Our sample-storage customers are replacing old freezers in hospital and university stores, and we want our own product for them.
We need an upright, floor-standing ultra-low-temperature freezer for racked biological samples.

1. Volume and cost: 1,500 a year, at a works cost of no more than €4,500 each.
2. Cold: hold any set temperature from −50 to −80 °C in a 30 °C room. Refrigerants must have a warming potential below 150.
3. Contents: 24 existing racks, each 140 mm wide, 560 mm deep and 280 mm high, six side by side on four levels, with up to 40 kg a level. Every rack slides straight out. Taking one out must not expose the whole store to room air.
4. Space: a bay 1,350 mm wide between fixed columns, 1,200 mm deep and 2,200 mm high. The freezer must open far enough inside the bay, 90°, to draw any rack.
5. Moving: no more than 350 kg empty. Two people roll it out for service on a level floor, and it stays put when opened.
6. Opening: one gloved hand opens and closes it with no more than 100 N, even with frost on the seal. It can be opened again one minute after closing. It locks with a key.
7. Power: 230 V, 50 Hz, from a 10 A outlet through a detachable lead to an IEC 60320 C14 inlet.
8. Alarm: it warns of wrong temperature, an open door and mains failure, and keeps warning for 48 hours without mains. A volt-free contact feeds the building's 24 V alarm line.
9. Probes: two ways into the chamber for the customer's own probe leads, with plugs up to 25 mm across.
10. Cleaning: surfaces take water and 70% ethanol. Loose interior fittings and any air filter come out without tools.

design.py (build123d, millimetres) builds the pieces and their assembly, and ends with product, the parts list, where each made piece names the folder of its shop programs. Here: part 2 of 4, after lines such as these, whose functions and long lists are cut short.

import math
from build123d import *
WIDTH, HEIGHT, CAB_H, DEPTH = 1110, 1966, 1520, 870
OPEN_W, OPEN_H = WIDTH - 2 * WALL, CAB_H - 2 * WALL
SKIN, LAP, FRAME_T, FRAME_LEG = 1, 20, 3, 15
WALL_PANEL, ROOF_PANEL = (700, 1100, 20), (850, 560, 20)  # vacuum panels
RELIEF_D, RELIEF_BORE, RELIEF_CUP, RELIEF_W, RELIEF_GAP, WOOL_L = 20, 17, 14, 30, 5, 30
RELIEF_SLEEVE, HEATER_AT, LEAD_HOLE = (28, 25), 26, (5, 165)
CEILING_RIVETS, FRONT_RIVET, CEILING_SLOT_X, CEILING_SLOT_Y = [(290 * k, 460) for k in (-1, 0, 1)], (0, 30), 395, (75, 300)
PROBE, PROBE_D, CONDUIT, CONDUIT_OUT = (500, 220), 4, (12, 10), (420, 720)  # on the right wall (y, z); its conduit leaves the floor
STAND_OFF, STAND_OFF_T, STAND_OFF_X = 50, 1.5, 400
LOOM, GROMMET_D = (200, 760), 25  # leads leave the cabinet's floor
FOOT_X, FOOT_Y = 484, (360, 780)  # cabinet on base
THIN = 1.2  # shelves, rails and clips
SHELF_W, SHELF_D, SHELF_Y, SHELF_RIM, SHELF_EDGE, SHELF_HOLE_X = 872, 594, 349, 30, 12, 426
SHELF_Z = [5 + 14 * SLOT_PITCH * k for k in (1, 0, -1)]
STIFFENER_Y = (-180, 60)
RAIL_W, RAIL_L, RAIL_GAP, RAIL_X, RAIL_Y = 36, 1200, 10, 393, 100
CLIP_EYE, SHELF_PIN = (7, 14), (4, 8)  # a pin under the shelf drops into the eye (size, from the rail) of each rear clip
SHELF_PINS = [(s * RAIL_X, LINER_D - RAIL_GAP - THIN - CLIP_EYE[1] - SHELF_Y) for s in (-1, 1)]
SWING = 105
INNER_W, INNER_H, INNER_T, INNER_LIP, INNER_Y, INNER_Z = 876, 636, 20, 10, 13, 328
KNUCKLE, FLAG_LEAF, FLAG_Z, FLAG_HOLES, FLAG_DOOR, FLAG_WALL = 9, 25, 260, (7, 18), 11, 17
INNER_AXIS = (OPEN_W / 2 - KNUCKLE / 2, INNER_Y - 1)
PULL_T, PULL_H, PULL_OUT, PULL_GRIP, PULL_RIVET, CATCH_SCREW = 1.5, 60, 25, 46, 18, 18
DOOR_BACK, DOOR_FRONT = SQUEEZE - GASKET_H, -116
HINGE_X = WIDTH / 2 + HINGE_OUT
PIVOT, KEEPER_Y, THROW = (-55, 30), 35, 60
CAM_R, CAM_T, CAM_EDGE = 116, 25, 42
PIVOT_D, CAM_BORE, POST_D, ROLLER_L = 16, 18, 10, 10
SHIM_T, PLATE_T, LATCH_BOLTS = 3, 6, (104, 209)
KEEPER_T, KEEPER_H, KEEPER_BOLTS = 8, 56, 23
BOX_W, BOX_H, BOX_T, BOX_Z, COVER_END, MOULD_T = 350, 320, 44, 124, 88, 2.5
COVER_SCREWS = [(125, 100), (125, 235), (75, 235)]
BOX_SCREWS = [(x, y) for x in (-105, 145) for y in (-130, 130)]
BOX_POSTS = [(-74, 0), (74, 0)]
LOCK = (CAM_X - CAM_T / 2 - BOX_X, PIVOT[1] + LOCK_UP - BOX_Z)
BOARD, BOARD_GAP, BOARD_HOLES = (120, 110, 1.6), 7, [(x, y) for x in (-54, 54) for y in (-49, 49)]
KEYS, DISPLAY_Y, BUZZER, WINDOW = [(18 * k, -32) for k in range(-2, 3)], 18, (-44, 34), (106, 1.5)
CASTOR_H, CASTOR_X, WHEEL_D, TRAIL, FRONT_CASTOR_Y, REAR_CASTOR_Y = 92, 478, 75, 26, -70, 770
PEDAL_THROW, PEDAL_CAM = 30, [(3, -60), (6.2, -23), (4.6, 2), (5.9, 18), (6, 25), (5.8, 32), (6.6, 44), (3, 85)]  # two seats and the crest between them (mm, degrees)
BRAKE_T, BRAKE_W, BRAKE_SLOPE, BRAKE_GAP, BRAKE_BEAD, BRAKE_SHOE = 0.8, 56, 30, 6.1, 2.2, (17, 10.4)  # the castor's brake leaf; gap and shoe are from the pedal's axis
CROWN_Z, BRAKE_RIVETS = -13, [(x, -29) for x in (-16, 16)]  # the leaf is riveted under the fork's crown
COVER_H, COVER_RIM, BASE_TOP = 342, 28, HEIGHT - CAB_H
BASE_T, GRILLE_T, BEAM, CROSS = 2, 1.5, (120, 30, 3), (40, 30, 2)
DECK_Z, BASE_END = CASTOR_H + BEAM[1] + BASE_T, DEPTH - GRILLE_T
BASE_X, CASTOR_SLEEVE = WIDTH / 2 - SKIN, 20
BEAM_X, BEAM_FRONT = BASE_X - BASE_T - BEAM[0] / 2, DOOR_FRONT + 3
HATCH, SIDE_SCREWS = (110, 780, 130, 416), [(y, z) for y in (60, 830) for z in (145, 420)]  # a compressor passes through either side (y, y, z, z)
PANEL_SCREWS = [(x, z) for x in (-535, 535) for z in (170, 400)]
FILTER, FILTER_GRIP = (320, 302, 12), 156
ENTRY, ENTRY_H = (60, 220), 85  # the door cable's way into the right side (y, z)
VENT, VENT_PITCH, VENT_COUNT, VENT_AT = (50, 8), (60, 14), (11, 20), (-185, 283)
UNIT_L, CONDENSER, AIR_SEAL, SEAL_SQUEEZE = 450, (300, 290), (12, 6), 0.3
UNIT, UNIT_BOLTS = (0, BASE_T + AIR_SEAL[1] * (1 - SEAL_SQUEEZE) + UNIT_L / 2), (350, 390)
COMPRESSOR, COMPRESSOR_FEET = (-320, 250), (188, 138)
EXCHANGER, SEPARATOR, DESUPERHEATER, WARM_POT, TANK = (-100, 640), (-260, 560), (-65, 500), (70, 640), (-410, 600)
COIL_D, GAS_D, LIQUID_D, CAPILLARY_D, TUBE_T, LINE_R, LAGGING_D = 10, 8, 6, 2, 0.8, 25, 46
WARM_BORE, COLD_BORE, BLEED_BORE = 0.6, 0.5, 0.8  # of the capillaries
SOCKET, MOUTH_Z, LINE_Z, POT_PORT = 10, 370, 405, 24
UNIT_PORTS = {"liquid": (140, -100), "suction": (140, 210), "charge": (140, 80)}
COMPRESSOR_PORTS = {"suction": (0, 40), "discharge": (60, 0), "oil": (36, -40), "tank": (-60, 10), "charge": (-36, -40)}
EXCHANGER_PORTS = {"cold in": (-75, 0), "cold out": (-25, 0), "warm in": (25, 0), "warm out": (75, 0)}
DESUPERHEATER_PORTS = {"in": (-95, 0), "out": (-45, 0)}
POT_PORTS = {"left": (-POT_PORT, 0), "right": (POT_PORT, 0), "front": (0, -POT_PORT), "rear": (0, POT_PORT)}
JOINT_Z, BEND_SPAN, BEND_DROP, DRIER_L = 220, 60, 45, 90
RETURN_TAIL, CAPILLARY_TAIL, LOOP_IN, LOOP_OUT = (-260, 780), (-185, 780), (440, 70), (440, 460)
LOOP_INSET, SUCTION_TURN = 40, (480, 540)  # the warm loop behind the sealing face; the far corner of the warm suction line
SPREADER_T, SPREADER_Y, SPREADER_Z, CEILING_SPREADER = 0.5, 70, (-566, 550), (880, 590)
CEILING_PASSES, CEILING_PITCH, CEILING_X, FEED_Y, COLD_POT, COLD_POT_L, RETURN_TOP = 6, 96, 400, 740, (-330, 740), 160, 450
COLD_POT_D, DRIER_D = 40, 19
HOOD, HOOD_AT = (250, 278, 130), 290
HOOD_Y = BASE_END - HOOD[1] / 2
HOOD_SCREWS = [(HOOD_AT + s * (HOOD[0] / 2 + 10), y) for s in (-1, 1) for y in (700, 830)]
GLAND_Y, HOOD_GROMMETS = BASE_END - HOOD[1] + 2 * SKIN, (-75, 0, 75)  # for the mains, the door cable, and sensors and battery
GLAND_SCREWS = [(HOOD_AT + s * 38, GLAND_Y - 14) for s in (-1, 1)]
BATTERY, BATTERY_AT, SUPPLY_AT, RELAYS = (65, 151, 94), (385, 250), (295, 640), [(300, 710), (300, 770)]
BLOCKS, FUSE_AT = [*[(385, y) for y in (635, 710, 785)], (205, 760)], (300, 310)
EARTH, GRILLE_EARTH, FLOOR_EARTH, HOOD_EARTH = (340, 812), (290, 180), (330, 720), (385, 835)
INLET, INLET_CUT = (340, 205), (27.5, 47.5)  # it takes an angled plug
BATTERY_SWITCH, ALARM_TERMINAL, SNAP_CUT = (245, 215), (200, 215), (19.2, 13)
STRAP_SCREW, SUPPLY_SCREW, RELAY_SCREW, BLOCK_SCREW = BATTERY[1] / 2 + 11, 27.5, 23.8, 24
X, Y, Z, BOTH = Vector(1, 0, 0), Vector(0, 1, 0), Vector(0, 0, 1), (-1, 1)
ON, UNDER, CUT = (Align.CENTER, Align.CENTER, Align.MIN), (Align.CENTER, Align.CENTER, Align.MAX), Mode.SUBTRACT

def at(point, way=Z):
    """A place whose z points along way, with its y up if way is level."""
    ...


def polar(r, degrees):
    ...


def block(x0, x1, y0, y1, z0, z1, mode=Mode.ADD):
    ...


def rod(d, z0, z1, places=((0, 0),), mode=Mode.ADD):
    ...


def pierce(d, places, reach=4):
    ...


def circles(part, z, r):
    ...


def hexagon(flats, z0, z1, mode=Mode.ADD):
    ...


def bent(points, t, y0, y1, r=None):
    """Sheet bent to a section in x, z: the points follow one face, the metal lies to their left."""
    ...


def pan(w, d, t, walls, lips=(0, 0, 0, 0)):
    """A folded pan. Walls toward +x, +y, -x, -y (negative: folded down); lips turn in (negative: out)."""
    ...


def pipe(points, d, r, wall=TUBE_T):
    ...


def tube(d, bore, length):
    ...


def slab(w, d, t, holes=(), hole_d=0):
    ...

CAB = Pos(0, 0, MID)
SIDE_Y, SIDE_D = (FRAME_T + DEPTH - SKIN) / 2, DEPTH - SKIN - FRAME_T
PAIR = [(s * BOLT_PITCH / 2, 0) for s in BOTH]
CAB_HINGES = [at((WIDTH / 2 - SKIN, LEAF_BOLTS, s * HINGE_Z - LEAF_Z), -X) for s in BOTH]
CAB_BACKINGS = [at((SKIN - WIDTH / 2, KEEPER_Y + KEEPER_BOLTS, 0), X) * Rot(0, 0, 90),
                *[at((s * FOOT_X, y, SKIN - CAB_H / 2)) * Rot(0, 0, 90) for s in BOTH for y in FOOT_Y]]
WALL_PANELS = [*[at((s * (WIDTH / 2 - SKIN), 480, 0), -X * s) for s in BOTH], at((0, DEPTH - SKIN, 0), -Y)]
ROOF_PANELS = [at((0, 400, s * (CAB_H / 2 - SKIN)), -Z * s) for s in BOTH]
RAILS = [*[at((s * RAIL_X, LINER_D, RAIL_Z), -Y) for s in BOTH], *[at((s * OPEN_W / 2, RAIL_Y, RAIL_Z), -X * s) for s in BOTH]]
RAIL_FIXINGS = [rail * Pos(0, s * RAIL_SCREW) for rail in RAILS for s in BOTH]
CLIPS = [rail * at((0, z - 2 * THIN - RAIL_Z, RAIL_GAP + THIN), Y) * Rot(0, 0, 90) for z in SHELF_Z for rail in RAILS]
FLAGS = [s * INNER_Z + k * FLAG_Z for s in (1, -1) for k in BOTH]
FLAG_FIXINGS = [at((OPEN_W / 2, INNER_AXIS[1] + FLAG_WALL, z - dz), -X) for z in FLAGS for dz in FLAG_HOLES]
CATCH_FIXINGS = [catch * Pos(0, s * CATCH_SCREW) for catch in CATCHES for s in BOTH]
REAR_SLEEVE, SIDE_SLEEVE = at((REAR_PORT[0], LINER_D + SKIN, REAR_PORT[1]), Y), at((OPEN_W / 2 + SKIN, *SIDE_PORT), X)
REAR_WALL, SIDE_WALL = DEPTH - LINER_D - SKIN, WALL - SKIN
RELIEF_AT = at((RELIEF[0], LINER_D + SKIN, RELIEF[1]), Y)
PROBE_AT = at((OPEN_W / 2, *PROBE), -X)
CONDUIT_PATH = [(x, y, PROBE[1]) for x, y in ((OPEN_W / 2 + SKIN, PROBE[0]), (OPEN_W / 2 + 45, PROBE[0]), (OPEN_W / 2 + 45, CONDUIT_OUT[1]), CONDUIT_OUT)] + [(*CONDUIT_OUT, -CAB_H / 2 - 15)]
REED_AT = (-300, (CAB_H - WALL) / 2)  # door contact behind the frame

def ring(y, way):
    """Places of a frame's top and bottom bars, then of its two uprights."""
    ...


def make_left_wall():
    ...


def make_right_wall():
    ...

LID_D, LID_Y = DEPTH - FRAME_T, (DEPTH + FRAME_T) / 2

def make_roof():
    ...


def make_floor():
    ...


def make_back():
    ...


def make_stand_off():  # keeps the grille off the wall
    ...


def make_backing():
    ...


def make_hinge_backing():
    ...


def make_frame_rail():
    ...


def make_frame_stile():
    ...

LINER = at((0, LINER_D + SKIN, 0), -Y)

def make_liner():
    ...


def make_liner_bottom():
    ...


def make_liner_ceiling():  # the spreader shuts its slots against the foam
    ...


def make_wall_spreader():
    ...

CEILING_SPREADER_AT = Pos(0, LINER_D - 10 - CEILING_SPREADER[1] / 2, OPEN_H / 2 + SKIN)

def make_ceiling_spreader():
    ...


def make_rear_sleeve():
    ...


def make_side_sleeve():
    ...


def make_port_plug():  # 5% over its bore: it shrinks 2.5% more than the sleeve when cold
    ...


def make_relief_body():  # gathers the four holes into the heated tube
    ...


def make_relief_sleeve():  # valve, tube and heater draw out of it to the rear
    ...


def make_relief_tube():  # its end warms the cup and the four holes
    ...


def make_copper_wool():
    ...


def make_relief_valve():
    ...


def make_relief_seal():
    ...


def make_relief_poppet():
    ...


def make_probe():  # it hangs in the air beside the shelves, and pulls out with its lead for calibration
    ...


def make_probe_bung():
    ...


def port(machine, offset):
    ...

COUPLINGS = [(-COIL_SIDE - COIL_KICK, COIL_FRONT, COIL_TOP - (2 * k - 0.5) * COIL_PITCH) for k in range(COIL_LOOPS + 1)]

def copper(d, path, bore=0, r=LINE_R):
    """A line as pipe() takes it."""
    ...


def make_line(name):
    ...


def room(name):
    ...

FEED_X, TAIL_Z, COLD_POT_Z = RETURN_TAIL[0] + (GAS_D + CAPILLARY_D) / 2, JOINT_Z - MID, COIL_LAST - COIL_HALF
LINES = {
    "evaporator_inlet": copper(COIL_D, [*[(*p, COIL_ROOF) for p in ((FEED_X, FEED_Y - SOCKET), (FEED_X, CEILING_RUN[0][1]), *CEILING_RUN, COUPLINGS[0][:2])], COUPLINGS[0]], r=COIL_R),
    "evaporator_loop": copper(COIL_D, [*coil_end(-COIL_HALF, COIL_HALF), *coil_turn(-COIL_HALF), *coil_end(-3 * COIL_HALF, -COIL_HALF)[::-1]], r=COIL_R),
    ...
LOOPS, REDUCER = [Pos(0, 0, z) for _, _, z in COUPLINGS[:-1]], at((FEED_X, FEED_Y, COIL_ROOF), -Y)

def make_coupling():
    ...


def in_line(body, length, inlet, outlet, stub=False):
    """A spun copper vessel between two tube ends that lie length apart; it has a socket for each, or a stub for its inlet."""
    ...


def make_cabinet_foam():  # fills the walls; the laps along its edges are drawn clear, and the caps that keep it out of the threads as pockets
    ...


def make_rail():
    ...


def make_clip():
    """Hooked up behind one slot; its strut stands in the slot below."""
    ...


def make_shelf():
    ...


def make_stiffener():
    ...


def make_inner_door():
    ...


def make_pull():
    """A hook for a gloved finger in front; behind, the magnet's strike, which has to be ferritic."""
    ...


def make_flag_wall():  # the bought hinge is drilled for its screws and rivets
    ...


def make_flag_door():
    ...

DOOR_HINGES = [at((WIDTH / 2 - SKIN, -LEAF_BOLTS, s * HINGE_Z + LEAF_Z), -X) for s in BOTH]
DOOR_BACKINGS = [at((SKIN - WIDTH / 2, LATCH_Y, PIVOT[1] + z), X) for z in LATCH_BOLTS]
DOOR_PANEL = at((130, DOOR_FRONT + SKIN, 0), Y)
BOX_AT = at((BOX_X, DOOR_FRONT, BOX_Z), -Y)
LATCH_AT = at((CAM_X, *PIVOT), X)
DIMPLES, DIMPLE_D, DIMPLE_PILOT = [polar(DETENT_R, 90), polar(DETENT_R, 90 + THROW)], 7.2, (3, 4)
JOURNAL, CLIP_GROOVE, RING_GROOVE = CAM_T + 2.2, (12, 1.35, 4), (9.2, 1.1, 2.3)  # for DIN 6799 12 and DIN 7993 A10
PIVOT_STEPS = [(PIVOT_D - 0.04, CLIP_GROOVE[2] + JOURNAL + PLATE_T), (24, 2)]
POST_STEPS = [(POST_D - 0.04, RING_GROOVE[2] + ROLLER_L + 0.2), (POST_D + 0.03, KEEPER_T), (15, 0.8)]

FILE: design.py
def stepped(steps, groove):
    with BuildPart() as pin:
        z = 0
        for d, length in steps:
            rod(d, z, z - length)
            z -= length
        chamfer(pin.edges().group_by(Axis.Z)[-1], 0.5)
        add(Pos(0, 0, -groove[2]) * tube(steps[0][0] + 1, *groove[:2]), mode=CUT)
    return pin.part


def make_pivot():  # its head is welded to the plate's back
    return stepped(PIVOT_STEPS, CLIP_GROOVE)


def make_keeper_post():  # its head lies in the cabinet's skin, caught between plate and backing
    return stepped(POST_STEPS, RING_GROOVE)


def make_keeper_plate():
    with BuildPart() as plate:
        block(-14, KEEPER_BOLTS + 14, -KEEPER_H / 2, KEEPER_H / 2, -KEEPER_T, 0)
        fillet(plate.edges().filter_by(Axis.Z), 6)
        rod(POST_D, -KEEPER_T, 0, mode=CUT)
        with Locations(*[at((KEEPER_BOLTS, dz, -KEEPER_T), -Z) for dz, _ in PAIR]):
            CounterSinkHole(4.5, 9, counter_sink_angle=90)
    return plate.part


def drafted(x0, x1, y0, y1, height, r=0):
    with BuildPart() as body:
        with BuildSketch(), Locations(((x0 + x1) / 2, (y0 + y1) / 2)):
            Rectangle(abs(x1 - x0), abs(y1 - y0))
        extrude(amount=height, taper=1)
        if r:
            fillet(body.edges().group_by(Axis.Z)[-1], r)
    return body.part


COVER_T, COVER_L = BOX_T + 1 - SHIM_T, COVER_END - DOOR_FRONT
COVER_AT = at((-WIDTH / 2 - SHIM_T, COVER_END, BOX_Z), -X)  # its x runs from the rear end to the front


def cover_outside():
    return drafted(0, COVER_L + 10, -BOX_H / 2, BOX_H / 2, COVER_T, 4)


def make_latch_cover():
    half, keeper = BOX_H / 2, -BOX_Z
    with BuildPart() as cover:
        add(cover_outside())
        add(drafted(MOULD_T, COVER_L + 20, MOULD_T - half, half - MOULD_T, COVER_T - MOULD_T, 1.5), mode=CUT)
        add(drafted(COVER_L - 1, COVER_L + 30, -half - 9, half + 9, COVER_T + 1), mode=CUT)  # meets the controller housing
        add(drafted(36, COVER_L + 9, -half - 9, 9 - half, CAM_T + PLATE_T + 4), mode=CUT)  # cam and lever swing out
        add(drafted(-9, 9, keeper - KEEPER_H / 2 - 3, keeper + KEEPER_H / 2 + 3, KEEPER_T + 1), mode=CUT)  # the keeper comes in
        add(drafted(-9, 9, keeper - 11, keeper + 11, 24), mode=CUT)
        bosses = [(COVER_END - PIVOT[0] - x, y + PIVOT[1] - BOX_Z, PLATE_T) for x, y in COVER_SCREWS]
        with Locations(*bosses):
            Cone(3.9, 4.2, COVER_T - MOULD_T - PLATE_T, align=ON)
            Cone(1.7, 1.4, COVER_T - MOULD_T - PLATE_T - 2, align=ON, mode=CUT)
        fillet(circles(cover, COVER_T - MOULD_T, 4.2), 0.7)
    return cover.part


def housing_inside():
    with BuildPart() as room:
        add(drafted(MOULD_T - BOX_W / 2, BOX_W / 2 - MOULD_T, MOULD_T - BOX_H / 2, BOX_H / 2 - MOULD_T, BOX_T - MOULD_T, 1.5))
        with Locations(*BOX_SCREWS):  # wells down to the door's skin
            Cone(7.5, 8.5, BOX_T - MOULD_T, align=ON, mode=CUT)
    return room.part


def make_controller_housing():
    inside = BOX_T - MOULD_T
    with BuildPart() as housing:
        add(drafted(-BOX_W / 2, BOX_W / 2, -BOX_H / 2, BOX_H / 2, BOX_T, 4))
        add(housing_inside(), mode=CUT)
        with Locations(*[(*p, MOULD_T) for p in BOX_SCREWS]):
            Cone(5.5, 6.5, inside, align=ON, mode=CUT)
        pierce(4.6, BOX_SCREWS)
        with Locations(*[(*p, inside) for p in BOARD_HOLES]):
            Cone(3, 3.1, BOARD_GAP, align=UNDER)
        with Locations(*BOX_POSTS):  # they stand on the door, for the hand that pushes it shut
            Cone(6.1, 6.5, inside, align=ON)
            Cone(5.1, 4.7, inside, align=ON, mode=CUT)
        fillet(circles(housing, inside, 8.5) + circles(housing, inside, 6.5) + circles(housing, inside, 3.1) + circles(housing, MOULD_T, 5.5), 0.7)
        rod(2.4, inside - BOARD_GAP, inside + 1, BOARD_HOLES, CUT)
        with BuildSketch(Plane.XY.offset(inside)):
            with Locations((0, DISPLAY_Y)):
                RectangleRounded(54, 22, 1)
            with Locations(*KEYS):
                Circle(3.9)
            with Locations(BUZZER):
                Circle(4)
            with Locations(LOCK):
                Circle(12.5)
        extrude(amount=MOULD_T, mode=CUT)
    return housing.part


def make_window():
    with BuildPart() as window:
        with BuildSketch():
            RectangleRounded(WINDOW[0], WINDOW[0], 4)
        extrude(amount=WINDOW[1])
        pierce(7.6, KEYS)
        pierce(2, [polar(2.6, 90 * k) + BUZZER for k in range(4)])
    return window.part


KEY_LEGS = [(x, y) for x in (-6.25, 6.25) for y in (-2.5, 2.5)]


def make_board():
    with BuildPart() as board:
        add(slab(*BOARD, BOARD_HOLES, 3.2))
        pierce(1.3, [port(key, leg) for key in KEYS for leg in KEY_LEGS])
    return board.part


# Base: a welded frame of stock tube and sheet
def box_tube(w, h, wall, length):
    with BuildPart() as beam:
        with BuildSketch(Plane.XZ):
            RectangleRounded(w, h, 2 * wall)
            RectangleRounded(w - 2 * wall, h - 2 * wall, wall, mode=CUT)
        extrude(amount=length / 2, both=True)
    return beam.part


BEAM_L, BEAM_Y, CROSS_L = BASE_END - BEAM_FRONT, (BASE_END + BEAM_FRONT) / 2, 2 * BEAM_X - BEAM[0]
STEMS_Y = (FRONT_CASTOR_Y, REAR_CASTOR_Y - 25, REAR_CASTOR_Y + 25)


def make_castor_beam():
    with BuildPart() as beam:
        add(box_tube(*BEAM, BEAM_L))
        pierce(CASTOR_SLEEVE + 0.25, [(CASTOR_X - BEAM_X, y - BEAM_Y) for y in STEMS_Y], BEAM[1])
    return beam.part


def make_cross_beam():
    return box_tube(*CROSS, CROSS_L)


def corners(centre, size):
    return [(centre[0] + i * size[0] / 2, centre[1] + j * size[1] / 2) for i in BOTH for j in BOTH]


def either_side(centres, dx, dy):
    return [(x + s * dx, y + s * dy) for x, y in centres for s in BOTH]


STUDS = [*corners(COMPRESSOR, COMPRESSOR_FEET), *either_side([EXCHANGER, DESUPERHEATER], 70, 0), SEPARATOR, WARM_POT, TANK]
RELAY_SCREWS, SUPPLY_SCREWS = either_side(RELAYS, RELAY_SCREW, 0), either_side([SUPPLY_AT], SUPPLY_SCREW, 0)
BLOCK_SCREWS, STRAP_SCREWS = either_side(BLOCKS, 0, BLOCK_SCREW) + either_side([FUSE_AT], BLOCK_SCREW, 0), either_side([BATTERY_AT], 0, STRAP_SCREW)


def make_deck():
    with BuildPart() as deck:
        block(BASE_T - BASE_X, BASE_X - BASE_T, BASE_T, BASE_END, 0, BASE_T)
        pierce(13, [(s * CASTOR_X, y) for s in BOTH for y in STEMS_Y[1:]])
        for d, places in ((9, corners(UNIT, UNIT_BOLTS) + STUDS), (4.6, RELAY_SCREWS), (4, [EARTH]), (3.4, HOOD_SCREWS + STRAP_SCREWS + GLAND_SCREWS + SUPPLY_SCREWS), (2.4, BLOCK_SCREWS)):
            pierce(d, places)
    return deck.part


BASE_D, BASE_H, BASE_Y, BASE_Z = BASE_END - BASE_T, BASE_TOP - CASTOR_H, (BASE_END + BASE_T) / 2, (BASE_TOP + CASTOR_H) / 2


def base_side(hand):  # a frame behind the side cover
    with BuildPart() as side:
        add(pan(BASE_D, BASE_H, BASE_T, (30, 100, 30, 0)))
        for s in BOTH:  # the end flanges stop above the deck
            block(s * BASE_D / 2, s * (BASE_D / 2 - 2 * BASE_T), -BASE_H / 2, DECK_Z + 0.5 - BASE_Z, 0, 30, CUT)
        for s, d in ((-hand, 4.6), (hand, 3.4)):
            pierce(d, [at((s * BASE_D / 2, z - BASE_Z, BASE_X - x), X) for x, z in PANEL_SCREWS if x > 0])
        pierce(9, [at((hand * (y + dy - BASE_Y), BASE_H / 2, BASE_X - FOOT_X), Y) for y in FOOT_Y for dy, _ in PAIR])
        pierce(3.4, [(hand * (y - BASE_Y), z - BASE_Z) for y, z in SIDE_SCREWS])
        with BuildSketch(), Locations((hand * (sum(HATCH[:2]) / 2 - BASE_Y), sum(HATCH[2:]) / 2 - BASE_Z)):
            RectangleRounded(HATCH[1] - HATCH[0], HATCH[3] - HATCH[2], 20)
        extrude(amount=BASE_T, mode=CUT)
        if hand < 0:
            pierce(20.2, [(BASE_Y - ENTRY[0], ENTRY[1] - BASE_Z)])
    return side.part


def make_base_left():
    return base_side(1)


def make_base_right():
    return base_side(-1)


def make_left_cover():
    return slab(BASE_D, BASE_H - 1, SKIN, [(y - BASE_Y, z - BASE_Z) for y, z in SIDE_SCREWS], 4.6)


def make_right_cover():  # notched for the door cable's gland, which stays on the frame
    with BuildPart() as cover:
        add(make_left_cover())
        block(-BASE_D / 2, ENTRY[0] + 20 - BASE_Y, ENTRY[1] - 22 - BASE_Z, ENTRY[1] + ENTRY_H - 18 - BASE_Z, 0, SKIN, CUT)
    return cover.part


BULKHEAD_H, BULKHEAD_Z = BASE_TOP - DECK_Z + BASE_T, (BASE_TOP + DECK_Z - BASE_T) / 2


def make_bulkhead():
    with BuildPart() as wall:
        add(pan(WIDTH, BULKHEAD_H, BASE_T, (0, 30, 0, 0)))
        for s in BOTH:
            block(s * WIDTH / 2, s * (BASE_X - 102), BULKHEAD_H / 2 - 2 * BASE_T, BULKHEAD_H / 2, 0, 30, CUT)
        block(AIR_SEAL[0] - CONDENSER[0] / 2, CONDENSER[0] / 2 - AIR_SEAL[0], 32 - BULKHEAD_H / 2, BULKHEAD_H / 2 - 30, 0, BASE_T, CUT)  # the condenser's face
        pierce(4.6, [(x, z - BULKHEAD_Z) for x, z in PANEL_SCREWS])
    return wall.part


def make_air_seal():  # leaves hot air no way back to the condenser's face; the unit is pushed onto it before it is bolted down
    with BuildPart() as seal:
        Box(*CONDENSER, AIR_SEAL[1], align=ON)
        Box(*[size - 2 * AIR_SEAL[0] for size in CONDENSER], AIR_SEAL[1], align=ON, mode=CUT)
    return seal.part


def make_filter_guide():  # web and lip flare at both ends, so that one piece serves both sides
    deep, half = FILTER[2] + 0.5, 125
    flare = [(-half - 16, 5), (-half - 4, 0), (half + 4, 0), (half + 16, 5)]
    with BuildPart() as guide:
        add(bent([(-20, 0), (0, 0), (0, deep), (14, deep)], SKIN, -half, half))
        add(Pos(0, 0, deep) * Rot(0, 0, 90) * bent(flare, SKIN, -14, -2))
        add(Plane((0, 0, 0), x_dir=Y, z_dir=-X) * bent(flare, SKIN, 2 - deep, -3))
    return guide.part


def make_filter():
    with BuildPart() as cassette:
        Box(*FILTER, align=ON)
        with GridLocations(35, 33, 8, 8):
            Box(32, 30, FILTER[2], align=ON, mode=CUT)
        block(-FILTER_GRIP / 2, FILTER_GRIP / 2, FILTER[1] / 2, FILTER[1] / 2 + 6, 0, FILTER[2] + 30)
    return cassette.part


COVER_Z = CASTOR_H - SKIN + COVER_H / 2


def make_front_cover():
    deep = -DOOR_FRONT
    with BuildPart() as cover:
        add(pan(WIDTH, COVER_H, SKIN, (deep, deep - 3, deep, 14), (30, 0, 30, 0)))
        block(COVER_RIM - WIDTH / 2, WIDTH / 2 - COVER_RIM, COVER_H / 2 - SKIN, COVER_H / 2, 14, deep, CUT)  # open top, for air and filter
        block(-WIDTH / 2, WIDTH / 2, -COVER_H / 2, DECK_Z - COVER_Z, deep - 2 * SKIN, deep, CUT)  # over the castor beams
        pierce(5.4, [(x, z - COVER_Z, deep) for x, z in PANEL_SCREWS])
    return cover.part


def make_rear_grille():
    with BuildPart() as grille:
        with BuildSketch():
            Rectangle(WIDTH, BASE_H - 2)
            with Locations((VENT_AT[0], VENT_AT[1] - BASE_Z)), GridLocations(*VENT_PITCH, *VENT_COUNT):
                SlotOverall(*VENT, mode=CUT)
            with Locations((INLET[0], INLET[1] - BASE_Z)):
                Rectangle(*INLET_CUT, mode=CUT)  # IEC 60320 C14 inlet with switch
            with Locations(*[(x, z - BASE_Z) for x, z in (BATTERY_SWITCH, ALARM_TERMINAL)]):
                Rectangle(*SNAP_CUT, mode=CUT)
        extrude(amount=GRILLE_T)
        pierce(4.6, [(x, z - BASE_Z) for x, z in PANEL_SCREWS])
        pierce(4, [(GRILLE_EARTH[0], GRILLE_EARTH[1] - BASE_Z)])
    return grille.part


def make_hood():  # the electrical box's cover, through which no cable passes
    with BuildPart() as hood:
        add(pan(*HOOD[:2], SKIN, (HOOD[2], 0, HOOD[2], 0), (-20, 0, -20, 0)))
        pierce(4.6, [(x - HOOD_AT, HOOD_Y - y, HOOD[2]) for x, y in HOOD_SCREWS])
        pierce(4, [(HOOD_EARTH[0] - HOOD_AT, HOOD_Y - HOOD_EARTH[1])])
    return hood.part


def make_gland_plate():  # the box's front wall, which stays on the deck
    half = HOOD[0] / 2 - SKIN - 0.5
    with BuildPart() as plate:
        add(Rot(0, 0, 90) * bent([(-24, 0), (0, 0), (0, HOOD[2] - 2 * SKIN - 0.2)], SKIN, -half, half))
        pierce(GROMMET_D, [at((x, 0, HOOD[2] / 2), Y) for x in HOOD_GROMMETS])
        pierce(4.6, [(x - HOOD_AT, y - GLAND_Y) for x, y in GLAND_SCREWS])
    return plate.part


def make_battery_strap():
    half, foot = BATTERY[1] / 2 + 0.4 + SKIN, STRAP_SCREW + 8
    with BuildPart() as strap:
        add(bent([(-foot, 0), (SKIN - half, 0), (SKIN - half, BATTERY[2]), (half - SKIN, BATTERY[2]), (half - SKIN, 0), (foot, 0)], SKIN, -12, 12))
        side, top = BATTERY[0] / 2 + 0.4, BATTERY[2]
        add(Rot(0, 0, 90) * bent([(-side, top - 20), (-side, top), (side, top), (side, top - 20)], SKIN, -12, 12))
        pierce(4.6, [(s * STRAP_SCREW, 0) for s in BOTH])
    return strap.part


# Refrigerant lines, torch brazed into their sockets
def bridge(start, end, via=(), z=LINE_Z, ends=(MOUTH_Z - SOCKET,) * 2):
    return [(*start, ends[0]), *[(*p, z) for p in (start, *via, end)], (*end, ends[1])]


def looped(start, end, drop):
    """From the cold compressor rearward, through a hanging U that takes up its shaking."""
    (x, _), front, rear, (*out, corner, last) = start, COMPRESSOR[1] + 130, COMPRESSOR[1] + 200, bridge(start, end)
    return [*out, (x, front, LINE_Z), (x, front, LINE_Z - drop), (x, rear, LINE_Z - drop), (x, rear, LINE_Z), corner, last]


def beside(tail, side=-1):
    return tail[0] + side * BEND_SPAN, tail[1]


TO_BEND, WARM_IN, WARM_OUT, COLD_OUT = (MOUTH_Z - SOCKET, JOINT_Z), *[port(EXCHANGER, EXCHANGER_PORTS[name]) for name in ("warm in", "warm out", "cold out")]
POT_IN, POT_OUT, UNIT_IN = port(WARM_POT, POT_PORTS["left"]), port(WARM_POT, POT_PORTS["right"]), port(UNIT, UNIT_PORTS["suction"])
WARM_RUN = [(SUCTION_TURN[0], WARM_POT[1]), SUCTION_TURN, (UNIT_IN[0], SUCTION_TURN[1])]
LINES |= {
    "warm_liquid_line": copper(LIQUID_D, bridge(port(UNIT, UNIT_PORTS["liquid"]), beside(LOOP_IN), ends=TO_BEND)),
    "warm_return": copper(GAS_D, bridge(WARM_OUT, POT_IN)),
    "warm_suction": copper(GAS_D, bridge(POT_OUT, UNIT_IN, WARM_RUN)),
    # it lies soldered on the suction line, against its flow
    "warm_capillary": copper(CAPILLARY_D, bridge(beside(LOOP_OUT), WARM_IN, [(beside(LOOP_OUT)[0], SUCTION_TURN[1]), *WARM_RUN[1::-1]], LINE_Z + (GAS_D + CAPILLARY_D) / 2, (JOINT_Z + DRIER_L, MOUTH_Z - SOCKET)), WARM_BORE),
    "cold_discharge": copper(GAS_D, looped(port(COMPRESSOR, COMPRESSOR_PORTS["discharge"]), port(SEPARATOR, POT_PORTS["front"]), 200)),
    "oil_return": copper(CAPILLARY_D, looped(port(COMPRESSOR, COMPRESSOR_PORTS["oil"]), port(SEPARATOR, POT_PORTS["left"]), 70), BLEED_BORE),
    "tank_line": copper(CAPILLARY_D, looped(port(COMPRESSOR, COMPRESSOR_PORTS["tank"]), TANK, 70), BLEED_BORE),
    "hot_gas_line": copper(GAS_D, bridge(port(SEPARATOR, POT_PORTS["right"]), port(DESUPERHEATER, DESUPERHEATER_PORTS["in"]))),
    "cold_gas_line": copper(GAS_D, bridge(port(DESUPERHEATER, DESUPERHEATER_PORTS["out"]), port(EXCHANGER, EXCHANGER_PORTS["cold in"]))),
    "cold_liquid_line": copper(LIQUID_D, bridge(COLD_OUT, beside(CAPILLARY_TAIL, 1), ends=TO_BEND)),
    "cold_suction": copper(GAS_D, bridge(port(COMPRESSOR, COMPRESSOR_PORTS["suction"]), beside(RETURN_TAIL), ends=TO_BEND))}
STUB_Z, STUD_L, POT_TOP = 215, 14, 231  # above the deck, but for the studs, which go down through it


def make_return_bend(d):
    ends = [(0, 0), (BEND_SPAN, 0)]
    with BuildPart() as bend:
        add(pipe(bridge(*ends, z=-BEND_DROP, ends=(0, 0)), d, LINE_R))
        add([Pos(*p) * tube(d + 2, d + 0.1, SOCKET) for p in ends] + [Pos(*p, -5) * tube(d + 2, d - 1, 5) for p in ends])
    return bend.part


def cold_lagging(name, tail, start_z, drier=0):
    """Closed-cell sleeve from a machine's shell, round the return bend and up to the cabinet's floor."""
    (first, *path, last), d = LINES[name][:2]
    path = [(*first[:2], start_z), *path, *[(*p, JOINT_Z - BEND_DROP) for p in (last[:2], tail)], (*tail, BASE_TOP)]
    with BuildPart() as sleeve:
        add(pipe(path, LAGGING_D, LINE_R, (LAGGING_D - d - 0.1) / 2))
        rod(d + 2.1, start_z, MOUTH_Z, [first[:2]], CUT)
        rod(d + 2.1, JOINT_Z - 5, JOINT_Z + SOCKET, [last[:2], tail], CUT)
        if drier:
            rod(drier + 0.1, JOINT_Z + 2 * SOCKET, JOINT_Z + DRIER_L - SOCKET, [tail], CUT)
    return sleeve.part


def make_warm_lagging():
    """One sleeve over capillary, return and suction line, with a branch down to each socket."""
    top, low, branches = DECK_Z + STUB_Z, DECK_Z + 145, [WARM_OUT, POT_IN, POT_OUT]
    with BuildPart() as sleeve:
        add(pipe(bridge(WARM_IN, UNIT_IN, WARM_RUN, ends=(top, low)), LAGGING_D, LINE_R, 0))
        rod(LAGGING_D - 4, top, LINE_Z, branches)
        for name in ("warm_return", "warm_suction", "warm_capillary"):
            add(room(name), mode=CUT)
        rod(GAS_D + 2.2, low, MOUTH_Z, [WARM_IN, *branches, UNIT_IN], CUT)
        add(DECK * STAGE_SENSORS[0] * slab(*SENSOR), mode=CUT)
    return sleeve.part.solids().sort_by(SortBy.VOLUME)[-1]


# Bought machines stand on the deck at z = 0
def sockets(ports, *sizes):
    top = MOUTH_Z - DECK_Z
    for place, d in zip(ports, sizes):
        rod(d + 2, STUB_Z, top, [place])
        rod(d + 0.1, top - SOCKET, top, [place], CUT)
        rod(0.8 * d, STUB_Z, top, [place], CUT)


def pot(y, z):
    with BuildPart() as shell:
        with BuildSketch(Plane((0, y, z))):
            RectangleRounded(225, 175, 80)
        extrude(amount=210)
        fillet(shell.edges().filter_by(Plane.XY), 30)
        block(-31, 31, y + 70, y + 110, z + 90, z + 146)  # terminals, starter and motor protector
    return shell.part


FAN_AT = at((0, -125, 165), Y)


def make_condensing_unit():  # with a guard on its fan, and its tubes turned up and sleeved to the lines' sizes
    half, top = CONDENSER[0] / 2, 20 + CONDENSER[1]
    with BuildPart() as unit:
        add(bent([(-190, 0), (-158, 0), (-158, 18), (158, 18), (158, 0), (190, 0)], 2, -UNIT_L / 2, UNIT_L / 2))
        pierce(8.5, corners((0, 0), UNIT_BOLTS))
        block(-half, half, -UNIT_L / 2, -137, 20, top)  # condenser and shroud
        block(2 - half, half - 2, -157, -139, 22, top - 2, CUT)
        with Locations((0, -191, 165)), GridLocations(12, 1, 23, 1):
            Box(9, 68, 266, mode=CUT)
        rod(265, -14, 14, [FAN_AT])
        rod(262, -15, 15, [FAN_AT], CUT)
        block(-132, 132, -111, -108, 158, 172)  # fan motor on its guard
        add([FAN_AT * Pos(0, 0, 14) * tube(d + 4, d, 2) for d in range(90, 251, 20)])
        rod(76, 14, 55, [FAN_AT])
        rod(6, -13, 14, [FAN_AT])
        add(pot(35, 20))
        liquid, (x, y), charge = UNIT_PORTS.values()
        add(pipe([(100, 35, 120), (x, 35, 120), (x, y, 120), (x, y, STUB_Z)], 10, 15, 0))
        add(pipe([(-100, 35, 120), (-x, 35, 120), (-x, -138, 120)], 8, 15, 0))
        add(pipe([(x, -138, 40), (*liquid, 40), (*liquid, STUB_Z)], 8, 15, 0))
        rod(8, 120, STUB_Z, [charge])
        sockets(UNIT_PORTS.values(), LIQUID_D, GAS_D, GAS_D)
    return unit.part


def make_fan():
    with BuildPart() as fan:
        with PolarLocations(0, 5), Locations(Location((70, 0, 0), (32, 0, 0))):
            Box(108, 48, 1.5)
        rod(48, -12, 13.8)
        rod(6.1, -12, 14, mode=CUT)
    return fan.part


def make_compressor():
    feet = corners((0, 0), COMPRESSOR_FEET)
    with BuildPart() as compressor:
        add(pot(0, POT_TOP - 210))
        block(-105, 105, -80, 80, 18, 21)
        rod(22, 0, 18, feet)  # rubber mounts with M8 studs
        rod(8, -STUD_L, 0, feet)
        sockets(COMPRESSOR_PORTS.values(), GAS_D, GAS_D, CAPILLARY_D, CAPILLARY_D, GAS_D)
    return compressor.part

def make_exchanger():
    with BuildPart() as exchanger:
        Box(200, 110, STUB_Z, align=ON)  # brazed plates in a vapour-tight jacket
        fillet(exchanger.edges().filter_by(Axis.Z), 12)
        rod(8, -STUD_L, 0, either_side([(0, 0)], 70, 0))
        sockets(EXCHANGER_PORTS.values(), GAS_D, LIQUID_D, CAPILLARY_D, GAS_D)
    return exchanger.part


def make_desuperheater():  # in the fan's stream it cools the ethane from 90 to 42 C
    with BuildPart() as coil:
        Box(240, 25, STUB_Z, align=ON)
        with Locations((0, 0, STUB_Z / 2)), GridLocations(12, 1, 18, 1):
            Box(9, 25, STUB_Z - 30, mode=CUT)
        rod(8, -STUD_L, 0, either_side([(0, 0)], 70, 0))
        sockets(DESUPERHEATER_PORTS.values(), GAS_D, GAS_D)
    return coil.part


def vessel(d, ports, *sizes, foot=(25, 35)):
    with BuildPart() as shell:
        rod(d, foot[1], STUB_Z)
        fillet(shell.edges(), 7)
        rod(foot[0], 0, foot[1])  # a rubber mount
        rod(8, -STUD_L, 0)
        sockets(ports, *sizes)
    return shell.part


def make_reducer():
    with BuildPart() as reducer:
        rod(COIL_D + 2, 5, 2 * SOCKET)
        rod(CAPILLARY_D + 2, -SOCKET, 5)
        rod(COIL_D + 0.1, SOCKET, 2 * SOCKET, mode=CUT)
        rod(CAPILLARY_D + 0.1, -SOCKET, 0, mode=CUT)
        rod(0.8 * CAPILLARY_D, 0, SOCKET, mode=CUT)
    return reducer.part


def make_pressure_switch():
    with BuildPart() as switch:
        rod(GAS_D, -SOCKET, 35)
        rod(22, 35, 62)
    return switch.part


def make_access_valve():  # each circuit is evacuated and charged through one, which faces the hatch in its side
    with BuildPart() as valve:
        rod(GAS_D, -SOCKET, 25)
        block(-7, 14, -6, 6, 25, 37)
        rod(14, 14, 34, [at((0, 0, 31), X)])
    return valve.part


# Bought castors: the seat is at z = 0, the wheels trail toward -y
AXLE_Z, PEDAL_AT, STEM_L = WHEEL_D / 2 - CASTOR_H, (0, -TRAIL - 24, -15), 50


def castor_cheeks(y):
    with BuildPart() as cheeks:
        with BuildSketch(Plane.YZ):
            Polygon((y - 11, AXLE_Z - 9), (y + 11, AXLE_Z - 9), (26, -20), (26, -10), (y - 29, -10), (y - 29, -22), align=None)
        extrude(amount=31.5, both=True)
        block(-29, 29, -70, 70, -CASTOR_H, CROWN_Z, CUT)
        axle = at((0, y, AXLE_Z), X)
        rod(8, -37, 37, [axle])
        for s in BOTH:
            with Locations(axle):
                hexagon(13, s * 31.5, s * 35.5)
    return cheeks.part


def make_castor_stem():
    with BuildPart() as stem:
        rod(56, -10, 0)
        rod(12, -13, STEM_L)
        rod(18, -15, -13.1)
        rod(12, -14, -12)
    return stem.part


def make_castor_fork():
    with BuildPart() as fork:
        add(castor_cheeks(-TRAIL))
        block(-29, 29, -70, -TRAIL - 6, -14, -9, CUT)
        rod(12.1, -14, -9, mode=CUT)
        rod(4, -30, 30, [at(PEDAL_AT, X)])
        rod(3, CROWN_Z - BRAKE_T, CROWN_Z, BRAKE_RIVETS)
        rod(6, CROWN_Z - BRAKE_T - 1, CROWN_Z - BRAKE_T, BRAKE_RIVETS)
    return fork.part


def make_castor_pedal():
    with BuildPart() as pedal:
        rod(8, -28.8, 28.8, [at((0, 0, 0), X)])
        add(Rot(0, 0, -90) * bent([(2, 1), (20, 1), (32, -14)], 2.5, -28, 28))
        with BuildSketch(Plane.YZ):
            Polygon(*[polar(r, BRAKE_SLOPE - 90 - a) for r, a in PEDAL_CAM[::-1]], align=None)
        extrude(amount=BRAKE_W / 2, both=True)
        rod(4.1, -29, 29, [at((0, 0, 0), X)], CUT)
    return pedal.part


def make_brake_leaf():  # drawn unbent: its bead presses into a seat of the pedal's cam, which sets its shoe on both treads
    slope, crown = math.radians(BRAKE_SLOPE), CROWN_Z - PEDAL_AT[2]
    knee = (BRAKE_GAP + crown * math.cos(slope)) / math.sin(slope)
    tongue = [(BRAKE_BEAD, BRAKE_GAP), (0, BRAKE_GAP - BRAKE_BEAD), (-BRAKE_BEAD, BRAKE_GAP), (-BRAKE_SHOE[0], BRAKE_GAP), (-BRAKE_SHOE[0], BRAKE_SHOE[1])]
    section = [(knee + 12, crown), (knee, crown), *[Vector(u, -v).rotate(Axis.Z, BRAKE_SLOPE) for u, v in tongue]]
    with BuildPart() as leaf:
        add(Pos(PEDAL_AT) * Rot(0, 0, 90) * bent(section, BRAKE_T, -BRAKE_W / 2, BRAKE_W / 2))
        pierce(3, BRAKE_RIVETS, 15)
    return leaf.part


def make_fixed_fork():
    with BuildPart() as fork:
        add(castor_cheeks(0))
        block(-31.5, 31.5, -40, 40, -10, 0)
        rod(12, 0, STEM_L, [(0, y - REAR_CASTOR_Y) for y in STEMS_Y[1:]])
    return fork.part


def make_wheels():
    with BuildPart() as wheels:
        for s in BOTH:
            rod(WHEEL_D, s * 4, s * 28.5)
        fillet(wheels.edges().filter_by(GeomType.CIRCLE), 4)
        rod(40, -4, 4)
        rod(8.1, -29, 29, mode=CUT)
    return wheels.part


# Other bought parts
def screw(d, length, head, high, drive="socket", point=False):
    with BuildPart() as part:
        if drive == "hexagon":
            hexagon(head, 0, high)
        else:
            rod(head, 0, high)
            fillet(part.edges().group_by(Axis.Z)[-1], 0.7 * high)
            if drive == "socket":
                hexagon(0.62 * d, 0.35 * high, high, CUT)
            else:
                for w, l in ((0.2 * d, d), (d, 0.2 * d)):
                    block(-w / 2, w / 2, -l / 2, l / 2, 0.35 * high, high, CUT)
        rod(d, -length, 0)
        chamfer(part.edges().group_by(Axis.Z)[0], *((0.8 * d, 0.4 * d) if point else (0.1 * d,)), reference=part.faces().filter_by(GeomType.CYLINDER).sort_by(Axis.Z)[0] if point else None)
    return part.part


def sunk_screw(d, length, head):
    with BuildPart() as part:
        rod(d, -length, 0)
        Cone(d / 2, head / 2, (head - d) / 2, align=UNDER)
        hexagon(0.62 * d, -0.4 * d, 0, CUT)
    return part.part


def nut(d, flats, high, collar=0):
    with BuildPart() as part:
        hexagon(flats, 0, high)
        rod(0.94 * flats, 0, high + collar)  # the nylon insert's collar
        rod(d, 0, high + collar, mode=CUT)
    return part.part


def make_weld_nut():
    with BuildPart() as part:
        rod(24, 0, 1.2)
        rod(7.5, 0, 6)
        rod(5, 0, 6, mode=CUT)
    return part.part


def clinch_nut(d, shank, body):
    with BuildPart() as part:
        rod(body, 0, 2)
        rod(shank, -0.9, 0)
        rod(d, -1, 2, mode=CUT)
    return part.part


def blind_rivet(grip):
    with BuildPart() as rivet:
        rod(6.5, 0, 1.1)
        fillet(rivet.edges().group_by(Axis.Z)[-1], 0.8)
        rod(3.2, -grip, 0)
        rod(4.6, -grip - 2.5, -grip)
        rod(1.8, -1, 1.1, mode=CUT)
    return rivet.part


def dowel(d, length, edge=0):
    with BuildPart() as pin:
        rod(d, 0, length)
        chamfer(pin.edges().filter_by(GeomType.CIRCLE), edge or 0.1 * d)
    return pin.part


def bush(bore, seat):
    with BuildPart() as part:
        rod(seat + 6, 0, 1)
        rod(seat, -11, 0)
        rod(bore + 0.05, -11, 1, mode=CUT)
    return part.part


def make_e_clip():
    with BuildPart() as clip:
        add(tube(23, CLIP_GROOVE[0], 1.3))
        block(0, 12, -5.1, 5.1, 0, 1.3, CUT)
    return clip.part


def make_snap_ring():
    with BuildPart() as snap:
        Torus(RING_GROOVE[0] / 2 + 0.4, 0.4)
        block(0, POST_D, -1.5, 1.5, -1, 1, CUT)
    return snap.part


def make_grommet():  # on a sheet from z = 0 to SKIN
    with BuildPart() as grommet:
        rod(GROMMET_D + 6, -2, 0)
        fillet(grommet.edges(), 0.8)
        rod(GROMMET_D, 0, SKIN)
        with Locations((0, 0, SKIN)):
            Cone(GROMMET_D / 2 + 1, GROMMET_D / 2 - 0.5, 2, align=ON)
        rod(16, -2, SKIN + 2, mode=CUT)
    return grommet.part


def make_cable_entry():
    with BuildPart() as entry:
        block(-18, 18, -20, ENTRY_H - 20, 0, 16)
        fillet(entry.edges().group_by(Axis.Z)[-1], 3)
        rod(20, -10, 0)
        rod(14, -10, 14.5, mode=CUT)
        rod(12, 0, ENTRY_H, [at((0, 0, 7.5), Y)], CUT)
    return entry.part


def make_detent_body():
    with BuildPart() as body:
        rod(12, -22, 0)
        rod(8.1, -14, 0, mode=CUT)
        block(-6, 6, -1, 1, -22, -19.5, CUT)
    return body.part


def make_lock_barrel():
    with BuildPart() as barrel:
        rod(19, -20, 0)
        block(-8, 8, -10, 10, -20, 0, Mode.INTERSECT)
        rod(23, 0, 2.5)
        rod(13.1, -20, 2.5, mode=CUT)
    return barrel.part


def make_lock_plug():
    with BuildPart() as plug:
        rod(13, -20.2, 2.5)
        block(-1.15, 1.15, -3.9, 3.9, -14, 2.5, CUT)
        block(-3, 3, -3, 3, -22.2, -20.2)
    return plug.part


def make_lock_tongue():
    with BuildPart() as tongue:
        rod(16, -22.2, -20.2)
        block(0, 45, -8, 8, -22.2, -20.2)
        block(-3, 3, -3, 3, -22.2, -20.2, CUT)
        hexagon(8, -25.7, -22.2)
    return tongue.part


def make_key_switch():
    with BuildPart() as body:
        block(-6.75, 6.75, -6, 6, 0, 3.5)
        rod(7, 2.2, 3.5, mode=CUT)
        rod(1, -3.5, 0, KEY_LEGS)
    return body.part


def make_relay():
    with BuildPart() as relay:
        Box(60, 45, 23, align=ON)
        for s in BOTH:
            block(s * 18, s * 30, -22.5, 22.5, 14, 23, CUT)
            block(s * 18, s * 30, -5, 5, 3, 23, CUT)
        rod(7, 14, 17, corners((0, 0), (2 * RELAY_SCREW, 26)))
        pierce(4.5, either_side([(0, 0)], RELAY_SCREW, 0))
    return relay.part


def make_supply():
    with BuildPart() as supply:
        Box(78, 51, 28, align=ON)
        block(25, 39, -25.5, 25.5, 15, 28, CUT)
        rod(5, 15, 17.5, [(32, 7.6 * k) for k in range(-2, 3)])
        rod(3, 0, 2.5, either_side([(0, 0)], SUPPLY_SCREW, 0), CUT)
    return supply.part


def make_terminal_block():
    with BuildPart() as terminals:
        Box(17, 63, 4, align=ON)
        with GridLocations(1, 8, 1, 8):
            Box(17, 2, 13, align=ON)
        pierce(3.2, either_side([(0, 0)], 0, BLOCK_SCREW))
    return terminals.part


def make_fuse_holder():
    with BuildPart() as holder:
        Box(58, 12, 4, align=ON)
        Box(34, 12, 16, align=ON)
        pierce(3.2, either_side([(0, 0)], BLOCK_SCREW, 0))
    return holder.part


def make_battery():
    with BuildPart() as battery:
        Box(*BATTERY, align=ON)
        fillet(battery.edges(), 2)
        for s in BOTH:
            block(s * 20, s * 25, 55, 63, BATTERY[2], BATTERY[2] + 5)
    return battery.part


def make_inlet():
    with BuildPart() as inlet:
        block(-15.5, 15.5, -25.75, 25.75, 0, 3)
        block(-13.55, 13.55, -23.55, 23.55, -24, 0)
        block(-14.3, 14.3, -4, 4, -GRILLE_T - 1.1, -GRILLE_T - 0.1)  # snaps
        block(-9, 9, 8, 20, 3, 6)  # rocker
        block(-12.3, 12.3, -21.8, -5.2, -13.5, 3, CUT)
        for x, y in ((-7, -15.5), (0, -11.5), (7, -15.5)):
            block(x - 1, x + 1, y - 2, y + 2, -32, 1.5)
    return inlet.part


def snap_in():
    """The body of a part that snaps into the grille."""
    block(-10.5, 10.5, -7.5, 7.5, 0, 2)
    block(-9.5, 9.5, -6.35, 6.35, -11, 0)
    block(-10.1, 10.1, -3, 3, -GRILLE_T - 1.1, -GRILLE_T - 0.1)


def make_battery_switch():
    with BuildPart() as switch:
        snap_in()
        block(-8.3, 8.3, -5, 5, 2, 5)
        for x in (-3.5, 3.5):
            block(x - 0.4, x + 0.4, -2.4, 2.4, -17, -11)
    return switch.part


def make_alarm_terminal():  # a volt-free changeover contact for the building's alarm
    with BuildPart() as terminal:
        snap_in()
        block(-8, 8, -6, 6, 2, 12)
        rod(3, 5, 12, [(5.08 * k, 0) for k in (-1, 0, 1)], CUT)
    return terminal.part


def swung(x, y):
    return Pos(x, y) * Rot(0, 0, SWING) * Pos(-x, -y)


DOOR, INNER = CAB * swung(HINGE_X, 0), CAB * swung(*INNER_AXIS)
LATCH, BOX = DOOR * LATCH_AT, DOOR * BOX_AT
CAM = LATCH * Rot(0, 0, -THROW)
INNER_DOORS = [INNER * at((OPEN_W / 2 - KNUCKLE - INNER_W / 2, INNER_Y, s * INNER_Z), Y) for s in (1, -1)]
KEEPER = CAB * at((-WIDTH / 2, KEEPER_Y, 0), X)
DECK = Pos(0, 0, DECK_Z)
EARTHS = [DECK * Pos(*EARTH), at((GRILLE_EARTH[0], BASE_END, GRILLE_EARTH[1]), -Y), at((*FLOOR_EARTH, BASE_TOP), -Z), DECK * at((*HOOD_EARTH, HOOD[2] - SKIN), -Z)]
SENSOR, STAGE_SENSORS = (8, 25, 6), [at((WARM_OUT[0], WARM_OUT[1] + GAS_D / 2 + 1, STUB_Z + 16), Y), at((UNIT[0] + CONDENSER[0] / 2, UNIT[1] - 185, 200), X)]
FRONT_CASTORS, REAR_CASTORS = ([Pos(s * CASTOR_X, y, CASTOR_H) for s in BOTH] for y in (FRONT_CASTOR_Y, REAR_CASTOR_Y))
BALL_Z = DIMPLE_D / 2 - 4 * math.sqrt(2)  # the detent's 8 mm ball, seated in its 90 degree dimple

if __name__ == "__main__":
    def copies(places, piece, frame=Pos()):
        return [frame * (p if isinstance(p, Location) else Pos(*p)) * piece for p in places]

    m8, bolt8, m4, tapper, m4_nut = screw(8, 20, 14, 4.4), screw(8, 16, 13, 5.3, "hexagon"), screw(4, 8, 7.6, 2.2), screw(4.2, 9.5, 8, 3.4, "cross", True), clinch_nut(4, 5.4, 7.9)
    backing, grommet, wall_panel = make_backing(), make_grommet(), slab(*WALL_PANEL)
    frame, door_frame = ring(0, Y), ring(DOOR_BACK, -Y)
    pierced = Pos(0, 0, -SKIN) * Rot(180, 0, 0)
    assembly = Compound(children=[
        CAB * at((-WIDTH / 2, SIDE_Y, 0), X) * make_left_wall(),  # Left wall-1
        CAB * at((WIDTH / 2, SIDE_Y, 0), -X) * make_right_wall(),  # Right wall-1
        at((0, LID_Y, HEIGHT), -Z) * make_roof(),  # Roof-1
        at((0, LID_Y, BASE_TOP)) * make_floor(),  # Floor-1
        CAB * at((0, DEPTH, 0), -Y) * make_back(),  # Back-1
        *copies([at((s * STAND_OFF_X, DEPTH, HEIGHT - 45), Y) for s in BOTH], make_stand_off()),  # Stand-off
        *copies(CAB_BACKINGS, backing, CAB),  # Backing
        *copies(DOOR_BACKINGS, backing, DOOR),  # Backing
        *copies([CAB * p for p in CAB_HINGES] + [DOOR * p for p in DOOR_HINGES], make_hinge_backing()),  # Hinge backing
        *copies(WALL_PANELS, wall_panel, CAB),  # Vacuum panel
        DOOR * DOOR_PANEL * wall_panel,  # Vacuum panel-4
        *copies(ROOF_PANELS, slab(*ROOF_PANEL), CAB),  # Small vacuum panel
        *copies(frame[:2], make_frame_rail(), CAB),  # Frame rail
        *copies(frame[2:], make_frame_stile(), CAB),  # Frame stile
        CAB * LINER * make_liner(),  # Liner-1
        CAB * Pos(0, 0, OPEN_H / 2) * make_liner_ceiling(),  # Liner ceiling-1
        CAB * Pos(0, 0, -OPEN_H / 2 - SKIN) * make_liner_bottom(),  # Liner bottom-1
        *copies([p * pierced for p in RAIL_FIXINGS], make_weld_nut(), CAB),  # Rail nut
        *copies([p * pierced for p in FLAG_FIXINGS + CATCH_FIXINGS], m4_nut, CAB),  # Liner nut
        CAB * LINER * make_wall_spreader(),  # Wall spreader-1
        CAB * CEILING_SPREADER_AT * make_ceiling_spreader(),  # Ceiling spreader-1
        *copies([at((*p, OPEN_H / 2), -Z) for p in CEILING_RIVETS], blind_rivet(SKIN + SPREADER_T), CAB),  # Ceiling rivet
        CAB * at((*FRONT_RIVET, OPEN_H / 2), -Z) * blind_rivet(SKIN),  # Blanking rivet-1
        CAB * make_line("evaporator_inlet"),  # Evaporator inlet-1
        *copies(LOOPS, make_line("evaporator_loop"), CAB),  # Evaporator loop
        CAB * make_line("evaporator_outlet"),  # Evaporator outlet-1
        *copies(COUPLINGS, make_coupling(), CAB),  # Coupling
        CAB * REDUCER * make_reducer(),  # Reducer-1
        CAB * make_line("cold_capillary"),  # Cold capillary-1
        CAB * Pos(*COLD_POT, COLD_POT_Z) * in_line(COLD_POT_D, COLD_POT_L, COIL_D, GAS_D),  # Cold accumulator-1
        CAB * make_line("cold_return"),  # Cold return-1
        CAB * make_line("frame_loop"),  # Frame loop-1
        CAB * make_cabinet_foam(),  # Cabinet foam-1
        CAB * REAR_SLEEVE * make_rear_sleeve(),  # Rear sleeve-1
        CAB * SIDE_SLEEVE * make_side_sleeve(),  # Side sleeve-1
        *copies([REAR_SLEEVE * pierced, SIDE_SLEEVE * pierced, REAR_SLEEVE * Pos(0, 0, REAR_WALL), SIDE_SLEEVE * Pos(0, 0, SIDE_WALL)], make_port_plug(), CAB),  # Port plug
        CAB * RELIEF_AT * make_relief_body(),  # Relief body-1
        CAB * RELIEF_AT * make_relief_sleeve(),  # Relief sleeve-1
        CAB * RELIEF_AT * Pos(0, 0, RELIEF_GAP) * make_relief_tube(),  # Relief tube-1
        CAB * RELIEF_AT * Pos(0, 0, HEATER_AT) * tube(RELIEF_D + 2, RELIEF_D + 0.1, 100),  # Relief heater-1
        CAB * RELIEF_AT * Pos(0, 0, HEATER_AT) * make_copper_wool(),  # Copper wool-1
        CAB * RELIEF_AT * Pos(0, 0, REAR_WALL) * make_relief_valve(),  # Relief valve-1
        CAB * RELIEF_AT * Pos(0, 0, REAR_WALL) * make_relief_seal(),  # Relief seal-1
        CAB * RELIEF_AT * Pos(0, 0, REAR_WALL) * make_relief_poppet(),  # Relief poppet-1
        CAB * pipe(CONDUIT_PATH, CONDUIT[0], LINE_R, (CONDUIT[0] - CONDUIT[1]) / 2),  # Probe conduit-1
        CAB * PROBE_AT * make_probe_bung(),  # Probe bung-1
        CAB * PROBE_AT * make_probe(),  # Chamber probe-1
        CAB * at((REED_AT[0], FRAME_T, REED_AT[1]), Y) * slab(30, 8, 8),  # Door contact-1
        *copies(RAILS, make_rail(), CAB),  # Rail
        *copies(RAIL_FIXINGS, tube(10, 5.3, RAIL_GAP), CAB),  # Rail spacer
        *copies([p * Pos(0, 0, RAIL_GAP + THIN) for p in RAIL_FIXINGS], screw(5, 20, 9.5, 2.75), CAB),  # Rail screw
        *copies(CLIPS, make_clip(), CAB),  # Shelf clip
        *copies([(0, SHELF_Y, z - THIN) for z in SHELF_Z], make_shelf(), CAB),  # Shelf
        *copies([Pos(0, SHELF_Y + y, z - THIN) * Rot(180, 0, 90) for z in SHELF_Z for y in STIFFENER_Y], make_stiffener(), CAB),  # Stiffener
        *copies([at((x, SHELF_Y + y, z), -Z) for z in SHELF_Z for x, y in SHELF_PINS], Cylinder(SHELF_PIN[0] / 2, SHELF_PIN[1], align=ON), CAB),  # Shelf pin
        *copies(INNER_DOORS, make_inner_door()),  # Inner door
        *copies([p * Pos(INNER_W / 2, 0) for p in INNER_DOORS], make_pull()),  # Pull
        *copies([p * at((INNER_W / 2 + PULL_T, s * PULL_RIVET, INNER_T / 2), X) for p in INNER_DOORS for s in BOTH], blind_rivet(PULL_T + SKIN)),  # Pull rivet
        *copies([(*INNER_AXIS, z) for z in FLAGS], make_flag_wall(), CAB),  # Inner hinge pin leaf
        *copies([(*INNER_AXIS, z) for z in FLAGS], make_flag_door(), INNER),  # Inner hinge door leaf
